We're bidding for the regional housing authorities' tender on soil tests for house plots. They need a tracked screw weight sounding rig that one person walks onto a plot and runs alone. It has to test to JIS A 1221: the standard's load steps from 50 to 1000 N on the rod, then turning with up to 100 N m at no more than 25 turns a minute, with half turns counted. It must reach 10 m, carry its own rods (a 10 m string weighs 23 kg) and pull them out again. Rods are 19 mm thick, and the bought screw points are 33 mm across with an M14 thread.

It must get down a 1.2 m side passage, and stand under 1.9 m in the van with the string out of the machine. Keep it under 400 kg and 20 kPa on soft fill. It should walk at 3 km/h or so, climb a 15 degree ramp, and stand plumb where the plot falls 1 in 30. It works in rain, from a 100 V, 15 A outlet or small generator, and should draw about 900 W. When someone hits stop, whatever is moving up or down must halt within 5 mm. The tender also wants any bearings, belts or chains in catalogue sizes, so that any depot can buy them.

Plan on 120 a year at a works cost of 2.2 million yen; the lowest compliant bid wins. We're a fabrication and machining shop. Our lathe takes nothing longer than half a metre, with no bar sticking out of the back, and there's no money for press dies or moulds.

---

## What the ground does to the machine

Three cases size the rig.

- **Loading:** 50 to 1000 N down the rod, while the rod is free to sink.
- **Turning:** 100 N m at 25 rpm, with 140 N m as the limit when the point jams.
- **Pulling:** the 23 kg string (226 N) plus soil friction, which nobody can state beforehand. I want at least 1.5 kN for it.

## Choices that fix the layout

| Question | Taken | Rejected, and why |
|---|---|---|
| Rod length | 750 mm, stroke 790 | 1000 mm rods add 250 mm to the mast: 1950 mm, over the 1.9 m limit |
| Test load | a 1000 N head, partly held back by a slipping clutch | Hand-stacked plates: one person would shift 95 kg between steps. A powered press has to chase a sinking rod by its load cell's signal, while a weight follows unaided |
| Lift | the head climbs a fixed chain | A winch on the base leaves motor and clutch (12 kg) out of the test weight, to be replaced by ballast |
| Rod grip | three balls in grooves | A friction collet at 140 N m needs 140 / 0.0095 / 0.15 = 98 kN of squeeze |
| Carrier | two tracks 150 mm wide | Four tyres with 100 x 120 mm patches press with 75 kPa |

## A head that is its own weight

Four plain steel plates of about 7 kg each trim the head to 1000 N. A 10B roller chain lies straight along the column's back, and a 13-tooth sprocket of 32.8 mm pitch radius climbs it.

One motor does two jobs through two gear paths. Turning one way, it drives through a one-way clutch and raises the head solidly. Turning back, that clutch overruns while a magnetic powder clutch pulls upward with a force set by its current. The head can't sink faster than the motor runs back. At rest, the motor's spring brake holds the head through the solid path.

For the 50 N step the clutch holds 950 N: 950 x 0.0328 / 10 = 3.1 N m, 52% of its rating. Slip heat, 3.1 x 12 rad/s = 37 W with the rod still and 3.1 x 36 = 112 W sinking at 80 mm/s, has yet to be checked against the clutch's catalogue.

Eight cam followers, in two levels 276 mm apart, run on steel bars beside the column. Even with the 3400 N peak taken wholly at the rod, 270 mm out, the 100 x 80 x 3 column sees 918 N m / 25.2 cm³ = 36 MPa at the 20 mm hole in its front wall.

## Turning a rod that must also slide

The balls are 14 mm and a sprung sleeve holds them in. The grooves leave a core 14.9 mm across. That core alone would carry 140 N m at 216 MPa, half the shear yield of quenched and tempered 42CrMo4. The 40 mm grooves let the string float. A third pair of flats on each rod lets a fork hang the string on the base while the chuck fetches the next rod.

The rods are too long for our lathe, so both ends are tapped and a bought M14 stud forms the male end. The 140 N m tightens it further, within the 200 N m or so usual for grade 10.9.

## Force needed against force available

| Axis | Needed | Available |
|---|---|---|
| Lift | 1226 N for head and string | 2800 N rated, leaving 1574 N for soil friction |
| Lift gearing | 3400 x 0.0328 / 2 = 56 N m at peak | planetary gearbox, 60 N m, 95 at peak |
| Lift shaft | 4.8 kN on the nearer 6005 bearing, if chain and gear forces line up | about 6.5 kN static |
| Lift chain | 3.4 kN | 22 kN |
| Chuck | 100 N m, 140 at peak | 70 N m motor x 30/15 = 140 N m |
| Tracks | 15 degree ramp, 10% rolling drag: 1292 N x 0.115 = 149 N m | 200 N m for both |

## Crossing the plot and standing plumb

A 2.6 kW petrol engine drives a bought transaxle with steering clutches and a parking brake. Designing our own gearbox for 120 machines a year would break the cost aim. Letting go of the clutch bar slackens the belt and applies the brake. Each track has a sprocket, a sliding idler for tension and a rocking pair of rollers.

Four M24 screw jacks stand 1540 x 560 mm apart. They reach 70 mm below track level and swing up for travel.

## Materials and processes

| Pieces | Material | Process, and what it asks |
|---|---|---|
| Frames, deck, base, head | S235, highly loaded members S355 | sawn tube and laser-cut plate, welded; sleeves where bolts cross thin tube |
| Covers, rack, controller | DC01, mostly 1.5 and 2 mm | laser-cut, bent to an inside radius of one thickness |
| Wheels, track sprockets | cast iron | sand-cast with 2 degrees of draft, then bored; idlers and rollers are like halves pressed on a hub |
| Gear case, sprocket block | aluminium 6061 | milled; the case's bores in one set-up, the block's bearing seats in line |
| Gears, chuck sleeve | 16MnCr5 | turned, case-hardened, ground; gears hobbed |
| Chuck shaft, rods | 42CrMo4 | hardened where the balls bear |
| Gear guard | PA12 | powder-printed; its shape would otherwise need a mould |

Motors, clutches, planetary gearbox, tracks, engine, bearings, chains and connectors are bought.

## Wires and weather

One 20 mm cable runs from the head, through an eye on the mast rest, to the controller. It has a 24-pole connector at each end, so the controller lifts off once its earth lead to the deck is undone. The live contacts of the head's connector sit in a gasketed room with sealed glands. Five Bowden cables work throttle, belt clutch, brake and steering. There are no hoses.

## Building and servicing it

1. Weld and paint the frames; fit transaxle, wheels and tracks, then the engine.
2. Bolt on the deck with handlebars and rack, then the jacks.
3. Build the mast with its chain. Lower the head over the column and lock the eccentric followers against the rails.
4. Slide in the lift unit so that its sprocket meets the chain, then close the mast top.
5. Bolt the tester to the deck, hang and pin the weights, connect the controller, and calibrate the clutch current with a load cell under the rod.

The trim weights lift off singly. Hatches give access to gear grease and lead glands.

## Check against the brief

| Target | Verdict |
|---|---|
| 50 to 1000 N | Missed at 50 N with a warm clutch, the other steps to be tested: a 1% clutch drift shifts the 50 N step by 9.5 N, drag in gears and idling clutch takes a little off the 1000 N step, and no load cell is on board. One at the chain's upper anchor, with the lower end slack so that only the head pulls on it, must correct the clutch current, as powder clutches drift by several percent when warm (3 x 9.5 = 28.5 N at 3%), and the plates must grow by the measured drag. The column leaves 18 mm above that anchor, so the cell's place has to be worked out |
| 100 N m, 25 rpm, half turns | Met: 140 N m limit, 50 rpm x 15/30 = 25 rpm, two pulses a turn |
| 10 m, rods on board | Met: 14 rods, lead rod and point reach 10.5 m. The rack's lower row takes six rods side by side (6 x 19 = 114 mm in 116 mm) and two end to end, 12 in all; four abreast would have 40 mm to roll apart in, and drop the row above. For travel the other two rods and the lead rod lie singly in the first, third and fifth hollows on top, and the point in the tool box (222 mm in 230 mm). So packed, the keeper holds all six pairs down; with the hollows empty they tip, as their middle lies 750 mm up and the floor ends at 560 mm, until their butts meet the keeper 16 mm higher |
| Pulling out | 1574 N spare at rated load; to be tested in stiff soil |
| Run by one person | To be tested on a plot |
| 1.2 m passage | Met: 1.0 m over tray and jack handles |
| Under 1.9 m | Met: 1.70 m |
| Under 400 kg | Estimated at 367 kg; to be weighed |
| 20 kPa | Missed in front and on the jacks. The mean at that mass is 3600 N / (2 x 150 x 660 mm) = 18.2 kPa, but mast and head bring the centre of mass some 100 mm forward of the tracks' middle, and the front presses with about 18.2 x (1 + 6 x 100 / 660) = 35 kPa; to be tested. For walking, the trim weights must ride at the deck's rear, where room between engine, rack and generator tray has yet to be found; work out whether that brings the centre of mass within 660 / 6 x (20 / 18.2 - 1) = 11 mm of the tracks' middle (less with a generator aboard). The jacks' feet press with 3600 N / (4 x 130 x 130 mm) = 53 kPa on average. The front pair bears some 55% of the weight and 82% of the soil friction in pulling, so each foot needs a board of over (0.55 x 3600 + 0.82 x 1574) / 2 / 20000 = 0.082 m², with a place aboard |
| 3 km/h | Met: 3600 rpm x 80 / 125 / 27 x 0.72 m a turn = 3.7 km/h in second gear |
| 15 degree ramp | Pull met; balance to be tested with the head lowered |
| Plumb at 1 in 30 | Met: 70 / 1639 = 1 in 23 over the diagonal, the worst direction |
| 900 W, 15 A | To be tested: turning takes 262 W at the rod and lifting 294 W, but inverters draw uneven current |
| Stop within 5 mm | Met by estimate for lowering, to be measured: lowering at the full 105 mm/s would take 5.7 mm to stop, so the inverter caps it at 80 mm/s: 5.7 x 80 / 105 = 4.3 mm, for some 2 s more per rod. Raising still runs at 105 mm/s and isn't shown: work out its run-on, brake delay included, and cap it too if it passes 5 mm |
| Rain | To be tested |
| Catalogue bearings, belts, chains | Met: bearings 6001, 6004, 6005, 6007, 51107, CSK20 and CSK25; V-belt A, 787 mm inside; chains 08B and 10B |
| Half-metre lathe, no dies or moulds | Met: the longest turned piece is the 298 mm jack screw; castings need only sand and patterns, and the gear guard is printed |
| 2.2 million yen | Not costed; the parts list must be priced at 120 a year before bidding. Served by the bought transaxle and motors, welded frames, plain plate weights and like wheel halves |

Trade-offs I accept:

- The chuck shaft needs several set-ups.
- Cut sheet edges on deck and trays must be dulled by hand.

Still open: the balls press hard on the groove flanks, so rods are wear parts. Contact pressure at 140 N m has to be worked out and groove life tested.

One trade-off I don't accept: a generator on its tray must be moved before the breaker flap opens. The tray must sit some 125 mm further back, clear of the flap's swing; its room beside the rear jack and lashing ear has to be worked out.

The model below doesn't yet have the load cell, the heavier plates, the trim weights' place for walking, the jack boards or the tray's new place, and all five hold up release.

design.py (build123d, millimetres) builds the pieces and their assembly, and ends with product, the parts list, where each made piece names the folder of its shop programs. Its other words: bodies: what moves as one, the first standing still; joins: how the copies of a body hold; joints: a tree, each at 0 in the pose drawn; stops: copies that meet at the end of a range; couples: gears, screws, belts and cables; rolls: how it runs on the floor; springs: their two ends; cables: drawn only; order: each copy with the way it comes from, and how far; show: about six seconds of the product at work; along: threaded on before the wire is fixed; bends: pressed aside as the other moves; digs: goes into the ground; yearly: how many are made in a year; spec: the ratings, loads, sizes and flows of such a product; drives: what moves each axis; tools: tool points with their payload. Part 1 of 8:

FILE: design.py
"""Screw weight sounding tester on a walk-behind rubber-track carrier.

X points forward, away from the handlebars, Y to the controller's side and Z up. The origin lies on the ground under the mast.
"""
import functools
import math

from build123d import *


UP, DOWN, FORE, AFT, LEFT, RIGHT = (0, 0, 1), (0, 0, -1), (1, 0, 0), (-1, 0, 0), (0, 1, 0), (0, -1, 0)
SIDES = (1, -1)  # left, right
CUT = Mode.SUBTRACT
ON_BASE = (Align.CENTER, Align.CENTER, Align.MIN)

# Standard parts
PITCH = {3: 0.5, 4: 0.7, 5: 0.8, 6: 1, 8: 1.25, 10: 1.5, 12: 1.75, 14: 2, 16: 2, 24: 3}  # ISO metric coarse
CLEAR = {3: 3.4, 4: 4.5, 5: 5.5, 6: 6.6, 8: 9, 10: 11, 12: 13.5, 16: 17.5}
HEXAGON = {4: (7, 2.8, 3.2), 5: (8, 3.5, 4.7), 6: (10, 4, 5.2), 8: (13, 5.3, 6.8), 10: (16, 6.4, 8.4), 12: (18, 7.5, 10.8), 16: (24, 10, 14.8)}  # across flats, head, nut
CAP_HEAD = {3: (5.5, 2.5), 4: (7, 3), 5: (8.5, 4), 6: (10, 5), 8: (13, 6), 10: (16, 8)}  # head, key
BUTTON_HEAD = {3: (5.7, 1.65, 2), 4: (7.6, 2.2, 2.5), 5: (9.5, 2.75, 3), 6: (10.5, 3.3, 4)}  # head, height, key
BEARINGS = {"6001": (12, 28, 8), "6004": (20, 42, 12), "6005": (25, 47, 12), "6007": (35, 62, 14)}
KEYS = {5: (5, 3, 2.3), 6: (6, 3.5, 2.8), 8: (7, 4, 3.3)}  # DIN 6885 by width: height, depth in the shaft, depth in the hub
CLINCH_HOLE = 5.4  # for a self-clinching nut M4
GLAND_HOLE = 20.5  # for a cable gland M20
EDGE = 0.5  # chamfer on turned edges
SKIN, SHEET = 1.5, 2  # covers; racks and trays
CRUSH_SLEEVE = {10: (16, 2), 12: (20, 3)}  # tube and wall by bolt, welded into the hollow sections that a bolt passes
SLEEVE_HOLE = {bolt: d for bolt, (d, _) in CRUSH_SLEEVE.items()}
SEAT_FIT = 0.02  # the seat of a pressed bearing is so much under size

# Tracks and wheels
TRACK_Y, TRACK_W = 240, 150
TRACK_PITCH, TRACK_LINKS = 60, 34
AXLE_Z, WHEEL_R, CARCASS = 135, 105, 16
SPROCKET_X, WHEELBASE, SPROCKET_TEETH = -570, 660, 12
IDLER_X = SPROCKET_X + WHEELBASE
BOGIE_X = SPROCKET_X + WHEELBASE / 2
ROLLER_R, ROLLER_SPAN = 65, 220
ROLLER_DROP = WHEEL_R - ROLLER_R
BOGIE_T, BOGIE_H, BUSH_D, BUSH_FLANGE = 6, 50, 23, 1.5
RIM_W, WHEEL_WEB, WHEEL_BOSS, WHEEL_BORE, DRAFT = 22, 10, 74, 55, 2
SPROCKET_W, SPROCKET_BOSS, SPROCKET_HUB, SPROCKET_BORE = 20, 60, 60, 30
SPROCKET_KEY = (8, 56, SPROCKET_BORE, TRACK_Y + (SPROCKET_HUB - SPROCKET_W) / 2)  # width, length, shaft, middle
HUB_L, HUB_COLLAR, RING_L, JOURNAL, WHEEL_FIT = 100, 5, 5, 20, 0.05
HUB = [(WHEEL_BORE + WHEEL_FIT, RIM_W), (60, HUB_COLLAR), (45, HUB_L - 2 * (RIM_W + HUB_COLLAR)), (60, HUB_COLLAR), (WHEEL_BORE + WHEEL_FIT, RIM_W)]  # pressed into both wheels
WHEEL_SEAL = (25, 42, 7)  # DIN 3760 AS, flush in each end of a hub, with grease packed behind it
BEARING_SET = WHEEL_SEAL[2] + 1
HUB_SEAT = BEARING_SET + BEARINGS["6004"][2]
HUB_BORE = [(41.99, HUB_SEAT), (36, HUB_L - 2 * HUB_SEAT - 0.5), (41.99, HUB_SEAT + 0.5)]  # two bearings 6004-2RS and their seals; the wheels' press closes the seats by 0.02 more, within N7
HUB_SPACER, HUB_SPACER_BORE = [(25, HUB_L - 2 * HUB_SEAT)], [(21, HUB_L - 2 * HUB_SEAT)]  # carries the axle bolt's force between the inner rings, and stops the second bearing short of its shoulder
AXLE_RING, AXLE_RING_BORE = [(WHEEL_SEAL[0], RING_L + BEARING_SET)], [(JOURNAL + 0.15, RING_L + BEARING_SET)]  # the seal's lips run on it
ROLLER_AXLE = [(JOURNAL, HUB_L + 2 * RING_L)]
BOGIE_W = HUB_L + 2 * (RING_L + BOGIE_T + BUSH_FLANGE)

# Carrier frame
RAIL_Y, RAIL, RAIL_X = 130, (40, 60, 2), (-910, 170)
TIE = (40, 40, 2)
AXLE_DROP, AXLE_BOLTS, AXLE_FOOT = 36.5, 105, 15  # the transaxle hangs under the rails by the feet of its axle tubes
RAIL_Z = AXLE_Z + AXLE_DROP
RAIL_TOP = RAIL_Z + RAIL[1]
FRAME_Y = RAIL_Y + RAIL[0] / 2
TIE_X, BEARER_X, POST_X = (-330, 150), (-890, -660), (-480, 100)
PLATE, THICK = 6, 10  # the two plate gauges of the frames
HANGER_Y, HANGER_TOP = FRAME_Y + THICK, RAIL_TOP - 2 * RAIL[2]  # the hangers lap the rails' outer sides
HANGER_WINDOW, HANGER_RIM = 26, 20  # a slot weld in the lap
STUD = [(16, 26), (13, 5)]  # M16 end of a stub axle, with its relief
SLIDER, SLIDER_HOLE = (70, 44, 12), 16.5  # welded to the idler's axle; clamped with 35 kN (120 N m on the nut), it keeps the axle square up to 310 N m
SLIDER_WASHER, SLIDER_GUIDE_H, IDLER_HANGER_L = (50, SLIDER[1], THICK), 12, 126
SLIDER_Y = HANGER_Y + SLIDER[2]
IDLER_AXLE = [(16, 23), STUD[1], (16, SLIDER[2] + THICK + 4), (35, TRACK_Y - HUB_L / 2 - RING_L - SLIDER_Y), (JOURNAL, HUB_L + 2 * RING_L - 0.5)]
IDLER_STUD_L = sum(length for _, length in IDLER_AXLE[:3])
BOGIE_AXLE = [*STUD, (35, TRACK_Y - BOGIE_W / 2 - 0.3 - HANGER_Y), (JOURNAL - 0.08, BOGIE_W + 0.6)]
STUD_L = sum(length for _, length in STUD)
IDLER_TRAVEL = (-40, 12)  # back for the track's horns to pass the wheels, forward to take up slack
IDLER_HANGER_X = IDLER_X + sum(IDLER_TRAVEL) / 2
TENSION_X, TENSION_Y, TENSION_L = IDLER_HANGER_X - IDLER_HANGER_L / 2, HANGER_Y + SLIDER[2] / 2, 80  # the screw pushes the slider
LOOP_D, LOOP_WALL, LOOP_X, LOOP_R = 22, 2, (-850, -1000), 50

# Engine and transmission
ENGINE_PLATE_Z = RAIL_TOP + TIE[1]
ENGINE = (-790, -60, ENGINE_PLATE_Z + THICK)  # under the shaft, at the flange
CRANK_H, ENGINE_FOOT = 106, 15
CRANK_Z = ENGINE[2] + CRANK_H
ENGINE_BOLTS = [(x, y) for x in (-66, 96) for y in (37, 113)]
INPUT_X, INPUT_Z, BELT_Y = -750, 150, -90
PULLEYS = (80, 125)  # pitch diameters for belt section A
STAGE, STAGE_SPAN = 3, math.hypot(INPUT_X - SPROCKET_X, INPUT_Z - AXLE_Z) / 3  # three like stages in the transaxle
STAGE_SLOPE = math.degrees(math.atan2(INPUT_Z - AXLE_Z, INPUT_X - SPROCKET_X))
STAGE_PINION, STAGE_WHEEL = 29, 90
BELT_SPAN = math.hypot(INPUT_X - ENGINE[0], INPUT_Z - CRANK_Z)
BELT_WAY = ((INPUT_X - ENGINE[0]) / BELT_SPAN, 0, (INPUT_Z - CRANK_Z) / BELT_SPAN)
AXLE_TUBE = (52, TRACK_Y - SPROCKET_W / 2 - 8)  # diameter and reach; its bearing lies next to the sprocket
GUARD_X, GUARD_Y, GUARD_TOP, GUARD_DEPTH = (-900, -690), -118, 449, 36
GUARD_FOOT, GUARD_SCREWS, GUARD_Z = (-850, -700), (-825, -725), RAIL_TOP + THICK
PAN_X, PAN_Y, PAN_Z = (-844, -674), (-108, -68), (76, RAIL_TOP - 3)  # the guard round the transaxle's pulley
CLUTCH_PIVOT, CLUTCH_ROLLER, CLUTCH_ARM_Y, CLUTCH_SWING = (-848, 250), (-858, 310), -67, 27  # a new belt is taut at this swing, and one that is 1 % longer at 39
PIVOT_SHOULDER, PIVOT_WASHER = 8, 1.5  # they leave the arm 0.5 of side play
ARM_REACH = (CLUTCH_ROLLER[0] - CLUTCH_PIVOT[0], CLUTCH_ROLLER[1] - CLUTCH_PIVOT[1])
TENSION_D, TENSION_W, CLUTCH_ARM_W, CLUTCH_PLANE = 70, 20, 24, CLUTCH_ARM_Y - 0.2 - PLATE / 2
TENSION_COLLAR = CLUTCH_ARM_Y - PLATE - BELT_Y - TENSION_W / 2
CLUTCH_SPRING, CLUTCH_SPRING_Z = (10, 0.8, 37, 27, 15), 288  # outside, wire, fitted, free, coils
CABLE_SPRING, SPRING_EYE = (15, 2.3, 75), 5  # outside, wire, body; its 146 N put 89 N into the slack side of a new belt, and 62 N remain in one that is 1 % longer
ARM_EYE, ARM_THROAT = (-11, 24), 14  # the spring hangs behind the pivot, so that its lever is longest where the belt is taut
CABLE_STOP, CABLE_STOP_X = (20, 26), -672  # on the front bearer
ADJUSTER_L, ADJUSTER_OUT, ADJUSTER_CUP = 30, 12, 10  # M6; 1 further out makes up for 1.5 of belt
ARM_Y, ARM_T = 57, 6  # the transaxle's arms
STEERING_ARM, BRAKE_ARM = ((-90, 28), 40, -160), ((-165, 20), -60, -222)  # pivot, height of the eye over it, x of the sheath's lug; from the output shafts
THROTTLE_CLAMP = (-45, 65, 193)  # on the engine's governor plate
SELECTOR, SHIFT_X, SHIFT_TOP, SHIFT_D, SHIFT_R, SHIFT_SWING, KNOB_THREAD = (-815, 0, 190), -965, 540, 12, 30, 12, 18
SHIFT_PIN, SHIFT_PIN_X = (5, 20), SELECTOR[0] - 14
GATE_Z, GATE_T, GATE_W = 380, 3, 170

# Deck
DECK_X, DECK_W, DECK_Z, DECK_T, DECK_LIP = (-945, 505), 680, 370, 3, 35
BEAM, JOIST, JACK_Y = (50, 50, 3), (50, 50, 2), 280
BEAM_Z = DECK_Z - DECK_T - BEAM[1]
ROD_NOTCH = (200, 130)  # from x, half width
ENGINE_NOTCH = [(-560, 160), (-705, 215)]
DECK_SLOT = (50, -240, 230, 26)  # middle, length, width
EAR_W, EAR_H, EAR_HOLE = 115, 150, 35
EAR_GUSSET = (45, 37)  # from the ear to over the deck's beam, and up to the eye
DECK_HANDLE, DECK_HANDLE_Y = (12, 230, 48, 22), -300  # rod, span, height, bend
TRAY_Y, TRAY_RIM = 292, 38
CONTROLLER_TRAY, GENERATOR_TRAY = (-78, 340, 284), (-540, 530, 305)  # middle x, length, width
TRAY_SCREWS, TRAY_SCREW_Y = (-120, -40, 40, 120), 320
TRAY_ARM_X, TRAY_ARM_TIP, TRAY_ARM_DROP = (-730, -350, -223, 67), (560, 15), 65
TRAY_ARM_HOLES = [(30, (375, -30)), (24, (420, -24)), (18, (460, -19))]
TOOL_BOX, TOOL_BOX_AT = (130, 230, 110), (-297, -85)

# Jacks
JACK_OUT = 45  # from the deck's end to the screw
JACK_TUBE, JACK_TUBE_Z = (42.4, 3.2), (200, 440)
JACK_PIVOT, JACK_LOCK, JACK_HEEL = (-38, 420), 35, 290
CHEEK_GAP, JACK_PIN = 11.2, 8
JACK_BUSH, JACK_BUSH_BORE = [(14, CHEEK_GAP)], [(10.2, CHEEK_GAP)]  # the pivot bolt clamps it between the cheeks
FOOT_W, JACK_THREAD, JACK_PITCH = 130, 24, 3
JACK_SCREW = [(16, PLATE), (30, 36), (19.5, 8), (JACK_THREAD, 248)]
JACK_NUT = [(45, 28), (35.6, 10), (29, 8), (35.6, 10)]  # the retaining screw stands clear in the groove and keeps the nut in the tube
JACK_NUT_Z = JACK_TUBE_Z[0] - JACK_NUT[0][1]
JACK_NUT_L, JACK_SCREW_L = sum(length for _, length in JACK_NUT), sum(length for _, length in JACK_SCREW)
JACK_GROOVE_Z = JACK_TUBE_Z[0] + 14
JACK_RANGE = [JACK_NUT_Z + JACK_NUT_L - JACK_SCREW_L, JACK_NUT_Z - PLATE - JACK_SCREW[1][1]]
TOMMY_D, TOMMY_L, JACK_BOSS = 12, 100, 16

# Handlebars and mast rest
BAR_D, BAR_WALL, BAR_Y, BAR_R = 22, 3, 190, 50
BAR_X, BAR_RISE, BAR_SLOPE, BAR_RUN, GRIP_SLOPE, BAR_REACH = -640, 58, 50, 445, 9, 315
BAR_FOOT, BAR_BOLTS = (110, 38), 80
BAR_PAD_Y = (BAR_Y - 20, JACK_Y - BEAM[0] / 2)  # under the deck, up to its beam
BAR_PATH = [(0, 0), (0, BAR_RISE), (-BAR_RUN * math.cos(math.radians(BAR_SLOPE)), BAR_RISE + BAR_RUN * math.sin(math.radians(BAR_SLOPE)))]
BAR_PATH.append((BAR_PATH[2][0] - BAR_REACH * math.cos(math.radians(GRIP_SLOPE)), BAR_PATH[2][1] - BAR_REACH * math.sin(math.radians(GRIP_SLOPE))))
BAR_Z = DECK_Z + THICK
GRIP_L, LEVER_AT, THROTTLE_AT = 125, 170, 140  # from the bar's end
GRIP_FLUTES = 12
LEVER_PIVOT, LEVER_PULL, LEVER_SWING = (-28, 3), 34, 23  # from the clamp's middle; the cable's arm
THROTTLE_Z, THROTTLE_T, THROTTLE_W, THROTTLE_IDLE, THROTTLE_SWING = 26, 7, 8, 225, 60
PANEL_W, PANEL_TOP, PANEL_SLOPE = 416, 85, 125
REST_Y, REST_POST, REST_H, REST_LEAN, REST_T, REST_BOLTS = 80, (30, 20, 2), 190, 10, 4, 112
CABLE_ARM, CABLE_EYE_D, HEAD_CABLE_D = (225, 50), 30, 20
REST_TOP_SIZE, REST_TAB = (42, 260), (30, 36)
CLUTCH_BAR, CLUTCH_BAR_AT, CLUTCH_BAR_SWING = (20, 3, 130), (200, -25), 83  # width, thickness, drop; its pivot from the bar's end; it closes onto both grips
CLUTCH_PULL, PULL_SLOPE = 30, -CLUTCH_BAR_SWING / 2  # the cables' arm on the bar, and their way
STEERING_SWING, BRAKE_SWING = [2 * math.degrees(math.asin(-pull / arm[1] * math.sin(math.radians(swing / 2)))) for pull, swing, arm in ((LEVER_PULL, LEVER_SWING, STEERING_ARM), (CLUTCH_PULL, CLUTCH_BAR_SWING, BRAKE_ARM))]

# Rod rack
RACK_Y, RACK_W, RACK_SLOPE = -212, 120, 39
RACK_SOLE, RACK_BACK, RACK_ROOF, RACK_FLOOR = (-600, -376), 160, (42, 310), (62, 560)  # roof: slope, length; floor: height on the back wall, length
RACK_MOUTH = [(-198, 552), (-301, 662)]
BIN = [(-871, 617), (-851, 683), (-647, 664)]
RACK_SCREWS = [(x, y) for x in (-560, -420) for y in (-232, -316)]
SOLE_WINDOW = (170, 50)
RACK_FLOOR_WAY = (math.cos(math.radians(RACK_SLOPE)), math.sin(math.radians(RACK_SLOPE)))

# Base and mast
BASE, BASE_Y, BASE_X, SEAT = (50, 50, 2), 200, (-220, 400), (50, 25, 2)
BASE_Z = DECK_Z + SEAT[1]
BASE_TOP = BASE_Z + BASE[1]
BASE_CLAMPS, BASE_CROSS_X, FOOT_BOLT_Y = (-190, 370), 45, 140
BASE_HOLE_X = BASE_CLAMPS[1] - 55
FRONT_BAR, FRONT_BAR_X = (30, 30, 2), 236
BASE_SPAN = 2 * BASE_Y - BASE[0]
COLUMN, COLUMN_Z, COLUMN_TOP = (100, 80, 3), BASE_TOP + THICK, 1626
COLUMN_HOLE, COLUMN_HOLE_Z = 20, 765
BACK_HOLE, BACK_HOLE_AT = 7, (29, 875)
GUIDE = (32, 20)
GUIDE_Y = (COLUMN[1] + GUIDE[1]) / 2
CROSSBAR, CROSSBAR_L, HEIGHT, CAP_SCREW_X = (30, 30, 2), 356, 1700, 32
BUFFER, BUFFER_X = 40, -40  # behind the guide rails
HEAD_Z, STROKE, OVERRUN = 1285, 790, 4
LIFT_PITCH, LIFT_ROLLER, LIFT_TEETH, LIFT_LINKS = 15.875, 10.16, 13, (54, 11)  # ISO 606 10B; pitches under and over the sprocket
LIFT_PIN, LINK_GAP, LINK_PLATE, LINK_CLIP = 5.08, 13.4, (14.3, 1.6), (11, 0.6, 4.2)  # its connecting link: pin, width between the plates, their height and thickness; the clip's, and its groove
STRIP, STRIP_SCREWS, STRIP_PITCH, STRIP_SCREW_Y = (40, 3), 7, 150, 15
ANCHOR_W, ANCHOR_T, ANCHOR_HEAD, ANCHOR_SCREWS = 40, 20, (17, 45), (10, 31)  # from the chain's end pin
ANCHOR_HOLE, ANCHOR_NOSE, ANCHOR_R = 5.1, 7.5, 9.5  # its tongue stands in for an inner link
ANCHOR_TRAVEL, ANCHOR_SEAT, ANCHOR_PLATE = 4, (14.5, 8.5), (40, 30)  # the upper anchor hangs on the ends of its slots, and the lower is set where the chain is taut
CHAIN_X = -COLUMN[0] / 2 - STRIP[1] - 8
LIFT_R = LIFT_TEETH * LIFT_PITCH / 2 / math.pi

# Head frame; heights from the underside of its beams
HEAD_X, HEAD_W, HEAD_H, SIDE_T = (-170, 435), 220, 75, 5
CARRIAGE_W, CARRIAGE_H, CARRIAGE_Y, WEB_T = 90, 341, 63, 3
FOLLOWER_D, FOLLOWER_Z, ACCESS_HOLE = 26, (37, 313), 24
FOLLOWER_X = (GUIDE[0] + FOLLOWER_D) / 2 + 0.05
PAD_Z, PAD_SEAT = (44, 320), 14
WEB_TOP = FOLLOWER_Z[1] - 25  # a ring spanner reaches the upper nuts over the webs, while a key holds the stud through its access hole
LIMIT_Z, LIMIT_HOLLOW, SWITCH_GAP = 14, (16, 4), 1
SWITCH_L, SWITCH_THREAD = 25, 21  # short enough to come out between carriage plate and head side
SWITCH_Y = GUIDE_Y + GUIDE[1] / 2 + SWITCH_GAP
PAD = [(20, CARRIAGE_Y - GUIDE_Y - GUIDE[1] / 2 - 0.5), (PAD_SEAT + 0.14, 9)]
INSIDE_W = HEAD_W - 2 * SIDE_T
WEB_W = INSIDE_W / 2 - CARRIAGE_Y - THICK
BUFFERS = [(BUFFER_X, s * (CARRIAGE_Y + THICK / 2)) for s in SIDES]  # centred under the carriage plates
WEB_Y = INSIDE_W / 2 - WEB_W / 2
BULKHEAD_X, REAR_H, GUARD_SCREW_Y = 56, 56, 55
HEAD_TOP, HEAD_EAVES = HEAD_H + THICK, 10
REAR_STRIP, STRIP_SCREW_Z = (INSIDE_W, 31), REAR_H - 7
HEAD_HANDLE, HEAD_HANDLE_AT = (10, 160, 38, 18), (195, 96)
HORN_D, HORN_X, HORN_RISE, HORN_R = 16, (330, 568), 28, 25
HORN_Y, HORN_Z = (HEAD_W + HORN_D) / 2, HEAD_H + THICK / 2
WEIGHT_T, WEIGHT_Z, WEIGHTS, WEIGHT_GAP = 25, (-24, 141), 4, 2  # they bring the head to 1000 N
WEIGHT_HANDLE, WEIGHT_HANDLE_Z = (6, 56, 22, 10), 12
WEIGHT_PIN_X = HEAD_X[1] + WEIGHTS * (WEIGHT_T + WEIGHT_GAP) + WEIGHT_GAP + JACK_PIN / 2  # a pin through each horn keeps the weights on

# Lift drive; heights from the underside of the beams
LIFT_X, LIFT_L, LIFT_Y, LIFT_TOP = -144, 136, 165, 337
MODULE, BACKLASH = 2, 0.15
PINION, IDLER, INPUT_GEAR, STOPPER, TRANSMISSION, FINAL_PINION, FINAL_GEAR = 18, 27, 40, 54, 58, 24, 48  # teeth
PLANETARY_RATIO = 5
CLUTCH_Z = 155
MOTOR_Z = CLUTCH_Z + MODULE * (STOPPER + TRANSMISSION) / 2
IDLER_Z = MOTOR_Z - MODULE * (PINION + IDLER) / 2
SHAFT_X = CHAIN_X - LIFT_R
SHAFT_Z = CLUTCH_Z - math.sqrt((MODULE * (FINAL_PINION + FINAL_GEAR) / 2) ** 2 - (SHAFT_X - LIFT_X) ** 2)
CHAIN_ENDS = (HEAD_Z + SHAFT_Z - LIFT_LINKS[0] * LIFT_PITCH, HEAD_Z + SHAFT_Z + LIFT_LINKS[1] * LIFT_PITCH)
ANCHOR_Z = (CHAIN_ENDS[0] - ANCHOR_SCREWS[1], CHAIN_ENDS[1] + ANCHOR_SCREWS[1] + ANCHOR_TRAVEL / 2)
STRIP_PLACES = [((k - (STRIP_SCREWS - 1) / 2) * STRIP_PITCH, s * STRIP_SCREW_Y) for k in range(STRIP_SCREWS) for s in SIDES]
CASE_Y, CASE_WALL, CASE_D, CASE_R, COVER_T = -108, 10, 45, 62, 12
CASE_SCREWS = [(s * 57, z) for s in SIDES for z in (HEAD_TOP + 11, LIFT_TOP - 11)]
CASE_DOWELS = [(59, HEAD_TOP + 26), (59, LIFT_TOP - 26)]
DOWEL_SLOT = (5.02, 1)  # width and play of the cover's slot for the upper dowel
COVER_SEAT = (28, 9)  # H7: a bearing 6001 floats in it, 1 off the floor
CASE_FEET = [(s * 44, y) for s in SIDES for y in (-122, -142)]
FLANGE_PCD, PILOT = 96, 50  # of lift motor and powder clutch
GEAR_W, SLIP_Y, SOLID_Y = 12, -121, -137  # the two planes of gears
PINION_SHAFT = [(13.98, 30), (MODULE * (PINION + 2), GEAR_W), (26, SLIP_Y - GEAR_W - SOLID_Y), (20.02, 14), (16, 2), (12.01, 8)]
IDLER_PIN = [(12.04, CASE_WALL - 1), (16, 5), (12, 7.8)]
FINAL_W, FINAL_HUB, LIFT_SHAFT_D, PLANETARY_SHAFT = 15, 10, 25, 16
LIFT_FREEWHEEL = (20, 47, 14)  # CSK20; it locks when the pinion shaft turns clockwise, seen from the gear cover, which raises the head
GEAR_BLANKS = {  # teeth, outside, bore, key
    "idler": (IDLER, [(MODULE * (IDLER + 2), GEAR_W)], [(24, 2), (28 - SEAT_FIT, GEAR_W - 2)], 0),
    "input": (INPUT_GEAR, [(MODULE * (INPUT_GEAR + 2), GEAR_W), (40, 3)], [(24.98, GEAR_W + 3)], 8),
    "stopper": (STOPPER, [(MODULE * (STOPPER + 2), GEAR_W), (60, 2)], [(46.98, GEAR_W + 2)], 0),
    "transmission": (TRANSMISSION, [(MODULE * (TRANSMISSION + 2), GEAR_W), (30, 2)], [(14.98, GEAR_W + 2)], 5),
    "final pinion": (FINAL_PINION, [(28, FINAL_HUB), (MODULE * (FINAL_PINION + 2), FINAL_W), (28, 14)], [(PLANETARY_SHAFT, FINAL_HUB + FINAL_W + 14)], 5),
    "final": (FINAL_GEAR, [(40, FINAL_HUB), (MODULE * (FINAL_GEAR + 2), FINAL_W), (40, 5), (31, 1)], [(LIFT_SHAFT_D, FINAL_HUB + FINAL_W + 6)], 8),
}
BLOCK_Y, BLOCK_SLOT, BLOCK_REAR, BLOCK_CHIN, BLOCK_SLOT_X = (-32, 37), (-17, 25), -198, 33, -137
BLOCK_FEET = [(x, s * 20) for x in (-186, -150) for s in SIDES]
PLANETARY_D, PLANETARY_L, PLANETARY_PCD, PLANETARY_PILOT, RETAINER_R, ENCODER_PCD = 62, 46, 52, 40, 28.5, 56
COUPLING_Y, COUPLING_D, COUPLING_BORE, COUPLING_HUB, COUPLING_DISC, COUPLING_DOG = -55, 32, 14, 14, 5, 8  # Oldham coupling between powder clutch and planetary gearbox
MOTOR_SET_SCREW = 8.5  # from the motor's flange
FINAL_Y = BLOCK_Y[1] + GEAR_BLANKS["final"][2][0][1]  # outer face of the last pair of gears, whose teeth pass beside the column
GEAR_GUARD_T, GEAR_GUARD_GAP, GEAR_GUARD_FOOT, GEAR_GUARD_SCREWS = 2, 1.5, 2.5, [(-188, 120), (-106, 168)]
LIFT_SHAFT = [(8, 29), (LIFT_SHAFT_D, FINAL_Y - BLOCK_Y[0] - 1.5)]
LIFT_SHAFT_Y = BLOCK_Y[0] + 1 - LIFT_SHAFT[0][1]
LIFT_SPROCKET, LIFT_SPROCKET_Y = [(31, 1), (44, 11.4), (76, 9), (44, 19.4), (31, 1)], BLOCK_SLOT[0] + 0.1
LIFT_SCREWS = [(x, s * WEB_Y) for x in (-148, -92) for s in SIDES]
WAY_X, WAY_D = -120, 12  # the leads to the proximity switches pass here
HEAD_EARTH_AT = (-190, 118)  # on the lift's base
LIFT_FRONT, LIFT_REAR = LIFT_X + LIFT_L / 2, LIFT_X - LIFT_L / 2
LEDGE_Z, HOOD_Y, HOOD_LAP, HOOD_BEVEL, LEDGE_W = 207, 38, 18, 32, 34
COVER_SCREWS, HOOD_SCREWS = (-85, 25, 140), (60, 140)
COVER_SIDE_SCREWS, LEDGE_SCREWS = [LIFT_X + s * 50 for s in SIDES], (-85, 15)
SOCKET_AT, SOCKET_SCREWS, SOCKET_HOLE = (55, 140), (103, 32), (82, 35)  # rectangular connector, size 16B
SOCKET_FLANGE, SOCKET_BASE_T, SOCKET_ROOM_R = (113, 43), 25, 6
JUNCTION, JUNCTION_AT, JUNCTION_WALL, JUNCTION_FLOOR, JUNCTION_R = (100, 80, 30), (94, 146), 5, 6, 15  # with the socket's base it shuts the live terminals in
JUNCTION_ROOM, JUNCTION_SCREWS = [size - 2 * JUNCTION_WALL for size in JUNCTION[:2]], [size - 12 for size in JUNCTION[:2]]
JUNCTION_WAY = (52, SOCKET_AT[0] + SOCKET_HOLE[0] / 2)  # through the cover's wall, from the base into the box
CORE_D, CORE_PCD = 2.2, 4.6  # the motor leads' cores, 0.75 mm2
MOTOR_CORES, BRAKE_CORES = ("red", "white", "black", "green"), ("brown", "blue")  # three phases and earth; the lift brake's 24 V pair
GLAND_SHIFT, GLAND_PITCH, MOTOR_LEAD_D, SIGNAL_LEAD_D, SIGNAL_PCD = 12, 36, 8, 4, 7
CONDUIT_AT, CONDUIT_D = (138, 170), 16
GUARD_RAIL, GUARD_RAIL_Z = (6, 90, 28, 10), (180, 196)
HATCH, HATCH_Z, HATCH_SCREWS = (66, 46), 116, 50
SIDE_HATCH, SIDE_HATCH_Z, SIDE_HATCH_SCREWS, SIDE_OPENING, HATCH_KNOB = (100, 76), 130, (86, 62), (68, 56), [(18, 10), (40, 16)]

# Chuck and its drive; heights from the underside of the beams
CHUCK_X, TURN_TEETH, TURN_LINKS, TURN_PITCH, TURN_ROLLER = 270, (15, 30), 46, 12.7, 8.51  # ISO 606 08B
TURN_X, TURN_CHAIN_Z, TURN_BOLTS, TURN_RATIO = 124, 37, 90, 30
SPINDLE_D, SPINDLE_BORE, SPINDLE_Z, SHOULDER_Z = 35, 20, 15, 173
CAGE_D = 39  # of the shaft, where it carries the balls and guides the sleeve
SPINDLE = [(SPINDLE_D, 13), (32.6, 4), (SPINDLE_D, SHOULDER_Z - SPINDLE_Z - 17), (50, 14), (CAGE_D, 63), (SPINDLE_D, 30)]  # M35 x 1.5 at its foot
HOUSING_D, HOUSING_Z, HOUSING_PCD = 104, HEAD_H + 2, 84
HOUSING = [(65.9, THICK - 2), (HOUSING_D, 74)]
HOUSING_BORE = [(52.5, 10), (38, 12), (54, 2), (62, 58)]  # bearings 51107 and 6007
RADIAL_Z = (HOUSING_Z + 24, HOUSING_Z + 64)
BEARING_SPACER, BEARING_SPACER_BORE = [(61.8, 26)], [(54, 26)]
CAP, CAP_BORE = [(61.9, 4), (HOUSING_D, 22)], [(54, 1.5), (38, 4.5), (52.5, 13), (62, 7)]  # bearing 51107 and seal 50 x 62 x 7
CAP_Z = RADIAL_Z[1] + 14
SLEEVE_Z, SLEEVE_TRAVEL = SHOULDER_Z + 26, 12
BALL_D, BALL_R, BALL_Z = 14, 14.5, SLEEVE_Z + 37
SLEEVE = [(70, 6), (58, 46)]
SLEEVE_BORE = [(46, 18), (CAGE_D + 0.1, 14), (2 * BALL_R + BALL_D + 0.1, 8), (47.5, 12)]  # spring pocket, guide, land over the balls, recess
SLEEVE_CONE = 30  # it leads the balls back into the rod's grooves
SLEEVE_SPRING = (45, 2.5, SLEEVE_TRAVEL + SLEEVE_BORE[0][1], 46, 3)  # outside, wire, fitted, free, coils
BALL_POCKET = (BALL_D + 0.5, 9.5)  # bore and depth; without a rod the ball sinks in so far that the sleeve's guide passes over it
BALL_LIP = (13, 12)  # bore and depth; the lip keeps the ball in when no rod is there
RACE_R, RACE_DEPTH = 8, 0.15  # the balls bear in hollows of this radius: in a race round the sleeve's bore, and on the flanks of the rod's grooves
COLLAR_Z, COLLAR, COLLAR_BORE = SLEEVE_Z + 52, [(52, 5), (47, 6), (52, 5)], [(SPINDLE_D + 0.1, 16)]
PIN_D, PIN_L, PIN_Z = 5, 24, COLLAR_Z + 8
TURN_FREEWHEEL, TURN_BUSH_L = (25, 52, 20), 12  # CSK25P-2RS; it locks when the motor turns clockwise, seen from above
TURN_KEY = (8, 28, TURN_FREEWHEEL[0], TURN_FREEWHEEL[2] / 2)  # its straight flanks are as long as the one-way clutch
TURN_SPROCKET, TURN_SPROCKET_BORE = [(68, 7.2), (48, 5.4), (66, 26)], [(28, TURN_BUSH_L + 0.6), (40, 5), (51.98, TURN_FREEWHEEL[2] + 1)]
TURN_SHAFT_END = TURN_SPROCKET_BORE[0][1] + TURN_SPROCKET_BORE[1][1] + 0.3  # under the one-way clutch; the sprocket turns clear of the end washer
CHUCK_SPROCKET = [(55, 6.4), (128, 7.2), (55, 32.4), (50, 2)]
SENSOR_X, SENSOR_Z, COUNT_HOLLOW = CHUCK_X + 38, 60, (14, 4)
SENSOR_FACE = CHUCK_X + CHUCK_SPROCKET[2][0] / 2 + SWITCH_GAP

# Sounding rods, to JIS A 1221
ROD_D, ROD_L, LEAD_L, ROD_THREAD, ROD_STUD = 19, 750, 650, 14, 22
POINT_D, POINT_L, POINT_Z = 33, 200, 5
GROOVE_L, GROOVE_W, GROOVE_FLOOR = 40, 5.5, BALL_R - BALL_D / 2 - 0.05  # the grooves' flat floor: length, width and distance from the axis
ROD_FLATS, FLAT_L, FLAT_AT = 17, 20, 52  # for a spanner at each end
HOLD_DROP = POINT_Z + POINT_L + LEAD_L - BASE_TOP - 2 * PLATE  # with the head at the top, a third pair of flats stands just over the rod guide
FORK, FORK_SLOT, FORK_GRIP = (54, 50), (ROD_FLATS + 0.3, 36), (85, 18)  # pushed onto these flats, it carries the string on the guide while the chuck goes down for the next rod
GROOVE_DROP = POINT_Z + POINT_L + LEAD_L + ROD_L - HEAD_Z - BALL_Z  # under the rod's shoulder

# Controller; from the middle of its inboard lower edge
BOX_L, BOX_W, BOX_H, BOX_SLOPE = 325, 270, 428, 7
BOX_AT = (CONTROLLER_TRAY[0], TRAY_Y + 7, DECK_Z + SHEET)
BOX_OUT_H = BOX_H - (BOX_W - 2 * SKIN) * math.tan(math.radians(BOX_SLOPE))
FLOOR_Z, FLOOR_T, LAP = 26, 4, 24
FLOOR_SCREWS, DOOR_SCREWS, PANEL_SCREWS = (40, 220), (70, 330), (14, 215)
BOX_HANDLE, BOX_HANDLE_Z = (14, 150, 36, 22), 350
BOX_SOCKET, BOX_GLAND = (125, 160), (50, 80)
WINDOW, WINDOW_AT, WINDOW_T, WINDOW_HOLE = (164, 146), (160, 230), 5, 3.6  # a flap over the breaker
OPENING, OPENING_Z, WINDOW_FOAM, WINDOW_GAP = (146, 116), 236, 4, 3  # its gasket is drawn unsqueezed
HINGE, HINGE_PIN, HINGE_SPAN, HINGE_SCREWS, HINGE_GAP = (30, 14, 1), 2, 110, (18, 9), 1  # length, leaf, thickness
HINGE_Z, HINGE_PAD, FLAP_SWING = WINDOW_AT[1] - WINDOW[1] / 2 - HINGE_GAP, 16, 161.4  # the open flap leans on the generator's tray
WING_Z, WING, WING_FLANGE, WING_THREAD, WING_SQUARE, CAM = 278, (26, 4, 12), (22, 3), 16, 5.5, (22, 16, 3)  # quarter-turn latch
WELL = (OPENING[0] + 2 * SKIN, 132, 24)  # behind the flap only the breaker's handle and test button can be touched
WELL_Z = OPENING_Z - OPENING[1] / 2 - SKIN + WELL[1] / 2
BREAKER, BREAKER_Y, BREAKER_NOSE, BREAKER_SCREWS, BREAKER_TERMINALS = (36, 80, 60), 185, (30, 46), 66, (16, 56)
POCKET, POCKET_Z, POCKET_LIP, POCKET_SCREWS = (300, 268, 18), 178, 11, (272, 240)
PANEL_Y, PANEL_LIP = (-2.5, BOX_W + 4), 14  # the panel is a cap that laps all four walls
PANEL_FOAM, FOAM, FOAM_GAP = 2.5, 1.5, 1  # gaskets under the panel, behind the display and at the junction box; drawn unsqueezed
LID, LID_HEEL = (338, 288, 60), 33  # its inboard rim is lower, and passes the back wall
LID_PIVOT, LID_SLOT, LID_TRAVEL = (21, 49), 6.6, 193  # it hangs behind the case by two slots, and is drawn up and swung over the panel
LID_WASHER = (6.4, 14, 4)  # rubber, squeezed by 0.5 between panel and lid, so that the lid stays where it is put
LATCH_Y, LATCH_SCREWS, LATCH_PIVOT, LATCH_LOOP, KEEPER = 240, (30, 46), (14, 8.5), (2, 18, 24, 3), (11, 6, 4)
RECESS, RECESS_Z, RECESS_VENT = (256, 54, 24), 348, (40, 3)
FUSES, DATA_SOCKETS, FITTING_HOLE = [(s * 72, -11) for s in SIDES], [(x, 11) for x in (100, 20, -45, -100)], 12.2  # in the recess
VENT, VENT_HOLE, VENT_Z = 105, 92, 258
DISPLAY, DISPLAY_AT, KEYPAD_AT = (115, 88), (70, 78), (80, 200)
BUTTONS = [(x, y) for x in (-45, -105) for y in (70, 120, 170)]
STOP_AT, SELECTOR_AT, MEMORY_AT, PANEL_HOLE = (-105, 228), (-45, 30), (-120, 30), 22.3
PANEL_PARTS = [*BUTTONS, STOP_AT, SELECTOR_AT, MEMORY_AT]
BOARD, BOARD_T, BOARD_R, BOARD_AT, BOARD_HOLES, STANDOFF = (140, 100), 1.6, 3, (-80, 62), (130, 90), 10
BOARD_PLUGS = {
    "supply": (50, -40), "stop": (28, -40), "contactor": (6, -40), "clutch and brake": (-22, -40),
    "inverters": (48, 42), "display": (28, 42), "keypad": (0, 42), "buttons": (-34, 42), "sensors": (-62, 0),
}
FLOOR_EARTHS, CASE_EARTH, DOOR_EARTH, PANEL_EARTH = [(91 + 17 * k, 132) for k in range(4)], (135, 150), (100, 70), (130, 140)
BOND_EARTH, DECK_EARTH = (40, 90), (160, 320)  # a lead from the case's front wall earths the carrier
MAINS_PLUG_AT, LEAD_D = (-1330, 540, 13.5), 9.6
UNITS = {  # place on the floor, size
    "inverter": ([(-95, 195), (-17, 195)], (68, 108, 128)),
    "supply": ([(48, 70)], (97, 99, 30)),
    "filter": ([(124, 60)], (50, 75, 30)),
    "contactor": ([(55, 200)], (45, 70, 80)),
}


# Places and features


def at(point, z=UP, x=None):
    """A place whose Z points along z."""
    return Location(Plane(origin=point, x_dir=x or (LEFT if abs(z[0]) > 0.9 else FORE), z_dir=z))


def out(side):
    return (0, side, 0)


def polar(radius, angle, centre=(0, 0)):
    return (centre[0] + radius * math.cos(math.radians(angle)), centre[1] + radius * math.sin(math.radians(angle)))


def ring_of(diameter, count=4, start=45, centre=(0, 0)):
    return [polar(diameter / 2, start + 360 * k / count, centre) for k in range(count)]


def corners(length, width):
    return [(a * length / 2, b * width / 2) for a in SIDES for b in SIDES]


def length_of(steps):
    return sum(length for _, length in steps)


def block(x, y, z, mode=Mode.ADD):
    """A box between the limits x, y and z."""
    with Locations((sum(x) / 2, sum(y) / 2, sum(z) / 2)):
        Box(abs(x[1] - x[0]), abs(y[1] - y[0]), abs(z[1] - z[0]), mode=mode)


def boss(d, length, point=(0, 0, 0), way=UP, mode=Mode.ADD):
    with Locations(at(point, way)):
        Cylinder(d / 2, length, align=ON_BASE, mode=mode)


def hole(d, depth, point, way=DOWN):
    boss(d, depth, point, way, CUT)


def drilled(d, depth, point, way=DOWN):
    """A blind hole that ends in the drill's point."""
    hole(d, depth, point, way)
    with Locations(at(Vector(point) + Vector(way) * depth, way)):
        Cone(d / 2, 0, d / 2 / math.tan(math.radians(59)), align=ON_BASE, mode=CUT)


def tap_drill(d):
    return round(d - PITCH[d] + 0.001, 1)


def tapped(d, depth, point, way=DOWN):
    """A blind thread, drilled three pitches deeper."""
    drilled(tap_drill(d), depth + 3 * PITCH[d], point, way)
    hole(d, depth, point, way)


def circles(d, points, mode=CUT):
    with Locations(*points):
        Circle(d / 2, mode=mode)


def patch(x, y, radius=0, mode=Mode.ADD):
    """A rectangle between the limits x and y."""
    with Locations((sum(x) / 2, sum(y) / 2)):
        size = abs(x[1] - x[0]), abs(y[1] - y[0])
        RectangleRounded(*size, radius, mode=mode) if radius else Rectangle(*size, mode=mode)


def outline(points, mode=Mode.ADD):
    area = sum(a[0] * b[1] - a[1] * b[0] for a, b in zip(points, [*points[1:], points[0]]))
    Polygon(*(points if area > 0 else points[::-1]), align=None, mode=mode)


def round_off(sketch, points, radius):
    fillet([sketch.vertices().sort_by_distance((*point, 0))[0] for point in points], radius)


def offset_path(points, distance):
    """The path that runs at this distance to the left of the given one."""
    ways = [(Vector(b) - Vector(a)).normalized() for a, b in zip(points, points[1:])]
    normals = [Vector(-way.Y, way.X) for way in ways]
    pairs = zip([normals[0], *normals], [*normals, normals[-1]])
    return [tuple(Vector(point) + (a + b) * (distance / (1 + a.dot(b))))[:2] for point, (a, b) in zip(points, pairs)]


def folded(points, thickness, plane=Plane.XY):
    """The section of a sheet that lies to the left of a path, bent to an inside radius of one thickness."""
    other = offset_path(points, thickness)
    with BuildSketch() as section:
        outline([*points, *other[::-1]])
        for k in range(1, len(points) - 1):
            turns_left = (Vector(points[k]) - Vector(points[k - 1])).cross(Vector(points[k + 1]) - Vector(points[k])).Z > 0
            round_off(section, [points[k]], thickness * (2 if turns_left else 1))
            round_off(section, [other[k]], thickness * (1 if turns_left else 2))
    return plane * section.sketch


def channel(width, height):
    return [(-width / 2, height), (-width / 2, 0), (width / 2, 0), (width / 2, height)]

def contour(steps, inside=False, edge=EDGE):
    """Radius and height along a row of (diameter, length) steps, with the outer corners chamfered."""
    points, z, way = [], 0, -1 if inside else 1
    for k, (d, length) in enumerate(steps):
        for other, height, sign in ((k - 1, z, 1), (k + 1, z + length, -1)):
            step = way * (d - steps[other][0]) / 2 if 0 <= other < len(steps) else 2 * edge
            corner = [(d / 2 - way * edge, height), (d / 2, height + sign * edge)][::sign]
            points += corner if step > 1.5 * edge and length > 2 * edge else [(d / 2, height)]
        z += length
    return points


def turned(outside, bore=(), edge=EDGE):
    """The half section of a round piece along Z, from its steps outside and inside."""
    inner = contour(bore, True, edge) if bore else [(0, 0), (0, length_of(outside))]
    with BuildSketch(Plane.XZ) as section:
        outline([*contour(outside, False, edge), *inner[::-1]])
    return section.sketch


def key_seat(width, length, d, middle):
    """A keyseat in the +X side of a shaft along Z."""
    with BuildSketch(Plane.YZ.offset(d / 2 - KEYS[width][1])) as seat:
        with Locations((0, middle)):
            SlotOverall(length, width, rotation=90)
    extrude(seat.sketch, amount=KEYS[width][0], mode=CUT)


def keyway(width, d, z):
    """A keyway in the +X side of a bore along Z."""
    block((0, d / 2 + KEYS[width][2]), (-width / 2, width / 2), z, CUT)


def key_at(shaft, width, d, middle):
    return shaft * at((d / 2 - KEYS[width][1], 0, middle), FORE, UP)


def box_section(size):
    width, height, wall = size
    with BuildSketch() as section:
        RectangleRounded(width, height, 2 * wall)
        RectangleRounded(width - 2 * wall, height - 2 * wall, wall, mode=CUT)
    return section.sketch


def involute(base, radius):
    angle = math.acos(min(base / radius, 1))
    return math.degrees(math.tan(angle) - angle)


def toothed(edges, teeth):
    """The face that the edges of one pitch enclose when they are repeated all round."""
    return Face(Wire([edge.rotate(Axis.Z, 360 * k / teeth) for k in range(teeth) for edge in edges]))


def gear_outline(teeth):
    """Involute teeth of 20 degrees; one points along +X."""
    pitch = MODULE * teeth / 2
    base, root, tip = pitch * math.cos(math.radians(20)), pitch - 1.25 * MODULE, pitch + MODULE
    half = 90 / teeth - math.degrees(BACKLASH / 2 / pitch) + involute(base, pitch)
    start = max(base, root + 0.4 * MODULE)
    flank = [(r, half - involute(base, r)) for r in (start, (start + pitch) / 2, pitch, (pitch + tip) / 2, tip)]
    foot = min(flank[0][1] + math.degrees(0.2 * MODULE / root), 170 / teeth)
    with BuildLine() as tooth:
        for side in SIDES:
            points = [polar(r, side * angle) for r, angle in flank]
            ThreePointArc(*points[:3])
            ThreePointArc(*points[2:])
            Line(points[0], polar(root, side * foot))
        Line(polar(tip, -flank[-1][1]), polar(tip, flank[-1][1]))
        Line(polar(root, foot), polar(root, 360 / teeth - foot))
    return toothed(tooth.edges(), teeth)


def chain_teeth(teeth, radius, roller, tip):
    """Sprocket teeth for rollers that lie at this radius; a gap points along +X."""
    seat = roller / 2 + 0.15
    half = 2 * math.degrees(math.asin(seat / 2 / radius))
    top = half + involute(radius, tip)
    with BuildLine() as gap:
        ThreePointArc(polar(radius, -half), polar(radius - seat, 0), polar(radius, half))
        for side in SIDES:
            ThreePointArc(*[polar(r, side * (half + involute(radius, r))) for r in (radius, (radius + tip) / 2, tip)])
        Line(polar(tip, top), polar(tip, 360 / teeth - top))
    return toothed(gap.edges(), teeth)


def cut_teeth(teeth, d, z, width):
    """Leaves the outline of the teeth standing in a turned rim of diameter d."""
    with BuildSketch(Plane.XY.offset(z)) as gaps:
        Circle(d / 2 + 1)
        add(teeth, mode=CUT)
    extrude(gaps.sketch, amount=width, mode=CUT)


# Families of plain pieces


def plate(length, width, thickness, radius=0, holes=()):
    """A rectangular plate on Z = 0, with holes as (diameter, places)."""
    with BuildPart() as part:
        with BuildSketch():
            patch((-length / 2, length / 2), (-width / 2, width / 2), radius)
            for d, places in holes:
                circles(d, places)
        extrude(amount=thickness)
    return part.part


def box_tube(size, length, holes=()):
    """A length of rectangular tube along Z, with holes along Y as (diameter, heights)."""
    with BuildPart() as part:
        extrude(box_section(size), amount=length)
        for d, heights in holes:
            for z in heights:
                hole(d, size[1], (0, size[1] / 2, z), RIGHT)
    return part.part


def crush_sleeve(bolt, length):
    d, wall = CRUSH_SLEEVE[bolt]
    return make_ring(d - 2 * wall, d, length)


def round_piece(outside, bore=(), edge=EDGE):
    with BuildPart() as part:
        revolve(turned(outside, bore, edge), Axis.Z)
    return part.part


def bent_rod(path, d, radius, wall=0):
    """Rod or tube that is bent along a path in the XZ plane."""
    with BuildPart() as part:
        with BuildLine(Plane.XZ) as line:
            FilletPolyline(*path, radius=radius)
        way = (path[1][0] - path[0][0], 0, path[1][1] - path[0][1])
        with BuildSketch(Plane(origin=(path[0][0], 0, path[0][1]), x_dir=LEFT, z_dir=way)):
            Circle(d / 2)
            if wall:
                Circle(d / 2 - wall, mode=CUT)
        sweep(path=line.wire())
    return part.part


def handle_path(size):
    _, span, height, _ = size
    return [(-span / 2, 0), (-span / 2, height), (span / 2, height), (span / 2, 0)]


def handle(size):
    return bent_rod(handle_path(size), size[0], size[3])


def tray(length, width, height, thickness, holes=()):
    """A sheet with four rims bent up and open corners."""
    with BuildPart() as part:
        extrude(folded(channel(length, height), thickness, Plane.XZ), amount=width / 2 - 2 * thickness, both=True)
        extrude(folded(channel(width, height), thickness, Plane.YZ), amount=length / 2 - 2 * thickness, both=True)
        for d, places in holes:
            for place in places:
                hole(d, thickness, (*place, 0), UP)
    return part.part


# Standard parts


def hexagon(flats, z, height, mode=Mode.ADD):
    with BuildSketch(Plane.XY.offset(z)) as section:
        RegularPolygon(flats / 2, 6, major_radius=False)
    extrude(section.sketch, amount=height, mode=mode)


def shank(d, length):
    boss(d, length - 0.5, way=DOWN)
    with Locations(at((0, 0, 0.5 - length), DOWN)):
        Cone(d / 2, d / 2 - 0.5, 0.5, align=ON_BASE)


@functools.cache
def make_bolt(d, length):
    with BuildPart() as part:
        hexagon(HEXAGON[d][0], 0, HEXAGON[d][1])
        shank(d, length)
    return part.part


@functools.cache
def make_cap_screw(d, length):
    with BuildPart() as part:
        boss(CAP_HEAD[d][0], d)
        hexagon(CAP_HEAD[d][1], 0.45 * d, d, CUT)
        shank(d, length)
    return part.part


@functools.cache
def make_button_screw(d, length):
    head, height, key = BUTTON_HEAD[d]
    with BuildPart() as part:
        with BuildSketch(Plane.XZ):
            with BuildLine():
                Polyline((0.21 * head, height), (0, height), (0, 0), (head / 2, 0), (head / 2, 0.15 * height))
                RadiusArc((0.21 * head, height), (head / 2, 0.15 * height), 0.55 * head)
            make_face()
        revolve(axis=Axis.Z)
        hexagon(key, 0.4 * height, height, CUT)
        shank(d, length)
    return part.part


@functools.cache
def make_set_screw(d, length):
    with BuildPart() as part:
        shank(d, length)
        hexagon(d / 2, -d / 2, d / 2, CUT)
    return part.part


@functools.cache
def make_nut(d, locking=False):
    flats, _, height = HEXAGON[d]
    with BuildPart() as part:
        hexagon(flats, 0, height)
        if locking:
            boss(0.92 * flats, height + 0.3 * d)
        hole(d, 2 * height, (0, 0, 0), UP)
    return part.part


def make_lock_nut(d, flats, height):
    with BuildPart() as part:
        hexagon(flats, 0, height)
        hole(d, height, (0, 0, 0), UP)
    return part.part


@functools.cache
def make_ring(bore, outside, height):
    with BuildPart() as part:
        boss(outside, height)
        hole(bore, height, (0, 0, 0), UP)
    return part.part


@functools.cache
def make_clinch_nut():
    with BuildPart() as part:
        boss(7.9, 2)
        boss(CLINCH_HOLE, 0.9, way=DOWN)
        hole(4, 2.9, (0, 0, 2))
    return part.part


@functools.cache
def make_dowel(d, length):
    return round_piece([(d, length)])


@functools.cache
def make_key(width, length):
    with BuildPart() as part:
        with BuildSketch():
            SlotOverall(length, width)
        extrude(amount=KEYS[width][0])
    return part.part


def make_inner_ring(number):
    bore, outside, width = BEARINGS[number]
    return make_ring(bore, bore + 0.32 * (outside - bore), width)


def make_outer_ring(number):
    bore, outside, width = BEARINGS[number]
    return make_ring(bore + 0.32 * (outside - bore) + 0.2, outside, width)


def make_gland(lead=13, ways=((0, 0),)):
    with BuildPart() as part:
        hexagon(24, 0, 5)
        boss(20, 10, way=DOWN)
        boss(23, 24)
        fillet(part.edges().sort_by(Axis.Z)[-1], 4)
        for way in ways:
            hole(lead, 34, (*way, 24))
    return part.part


# Tracks and wheels


def track_places(shift):
    """Places on the track's inner face, a pitch apart; Y points outward."""
    straight, wrap = WHEELBASE // TRACK_PITCH, SPROCKET_TEETH // 2
    half = []
    for k in range(TRACK_LINKS // 2):
        s = k + shift
        if s <= straight:
            half.append(Pos(s * TRACK_PITCH - WHEELBASE / 2, WHEEL_R))
        else:
            half.append(Pos(WHEELBASE / 2, 0) * Rot(0, 0, -180 * (s - straight) / wrap) * Pos(0, WHEEL_R))
    return half + [Rot(0, 0, 180) * place for place in half]


def make_track():
    tread = AXLE_Z - WHEEL_R
    with BuildPart() as link:
        for side in SIDES:
            with BuildSketch(Plane.XY.offset(side * 13)):
                outline([(-15, CARCASS - 3), (15, CARCASS - 3), (8, tread), (-8, tread)])  # tread bar
            extrude(amount=side * (TRACK_W / 2 - 15))
            with BuildSketch(Plane.XY.offset(side * 13)):
                outline([(-12, 2), (-5, -20), (5, -20), (12, 2)])  # guide horn of the steel core
            extrude(amount=side * 12)
    with BuildPart() as part:
        with BuildSketch():
            SlotCenterToCenter(WHEELBASE, 2 * (WHEEL_R + CARCASS))
            SlotCenterToCenter(WHEELBASE, 2 * WHEEL_R, mode=CUT)
        extrude(amount=TRACK_W / 2, both=True)
        with Locations(*track_places(0)):
            Box(32, 2 * CARCASS + 6, 24, mode=CUT)  # sprocket window
        with Locations(*track_places(0.5)):
            add(link.part.solids())
    return part.part


def cast_wheel(radius, width, rim, hub_d, hub_l, spokes, spoke_w):
    """A wheel as cast, flat on Z = 0 and drafted upward: rim, web and solid hub."""
    lean = math.tan(math.radians(DRAFT))
    web = [(radius - rim, WHEEL_WEB), (hub_d / 2, WHEEL_WEB)]
    with BuildPart() as part:
        with BuildSketch(Plane.XZ) as section:
            outline([(0, 0), (radius, 0), (radius - lean * width / 2, width), (radius - rim + lean * (width - WHEEL_WEB), width), *web, (hub_d / 2 - lean * (hub_l - WHEEL_WEB), hub_l), (0, hub_l)])
        revolve(axis=Axis.Z)
        fillet([e for e in part.edges().filter_by(GeomType.CIRCLE) if abs(e.center().Z - WHEEL_WEB) < 0.01], 3)
        if spokes:
            with BuildSketch() as windows:
                Circle(radius - rim - 4)
                Circle(hub_d / 2 + 4, mode=CUT)
                with PolarLocations(radius / 2, spokes):
                    Rectangle(radius, spoke_w, mode=CUT)
                fillet(windows.vertices(), 6)
            extrude(amount=WHEEL_WEB, taper=-DRAFT, mode=CUT)
    return part.part


def idler_casting():
    return cast_wheel(WHEEL_R, RIM_W, 12, WHEEL_BOSS, RIM_W, 6, 15)


def roller_casting():
    return cast_wheel(ROLLER_R, RIM_W, 10, WHEEL_BOSS, RIM_W, 0, 0)


def sprocket_casting():
    with BuildPart() as part:
        add(cast_wheel(WHEEL_R, SPROCKET_W, 16, SPROCKET_BOSS, SPROCKET_HUB, 6, 18))
        with BuildSketch() as tooth:
            outline([(WHEEL_R - 8, -15), (WHEEL_R + 19, -7), (WHEEL_R + 19, 7), (WHEEL_R - 8, 15)])
            fillet(tooth.vertices().group_by(Axis.X)[-1], 4)
        one = extrude(amount=SPROCKET_W, taper=DRAFT, mode=Mode.PRIVATE)
        with PolarLocations(0, SPROCKET_TEETH):
            add(one)
    return part.part


def bored(casting, d, length, key=0):
    with BuildPart() as part:
        add(casting)
        with BuildSketch(Plane.XZ):
            outline([(0, 0), *contour([(d, length)], True), (0, length)])
        revolve(axis=Axis.Z, mode=CUT)
        if key:
            keyway(key, d, (0, length))
    return part.part


def make_idler_wheel():
    return bored(idler_casting(), WHEEL_BORE, RIM_W)


def make_roller_wheel():
    return bored(roller_casting(), WHEEL_BORE, RIM_W)


def make_track_sprocket():
    return bored(sprocket_casting(), SPROCKET_BORE, SPROCKET_HUB, SPROCKET_KEY[0])


def make_wheel_hub():
    return round_piece(HUB, HUB_BORE)
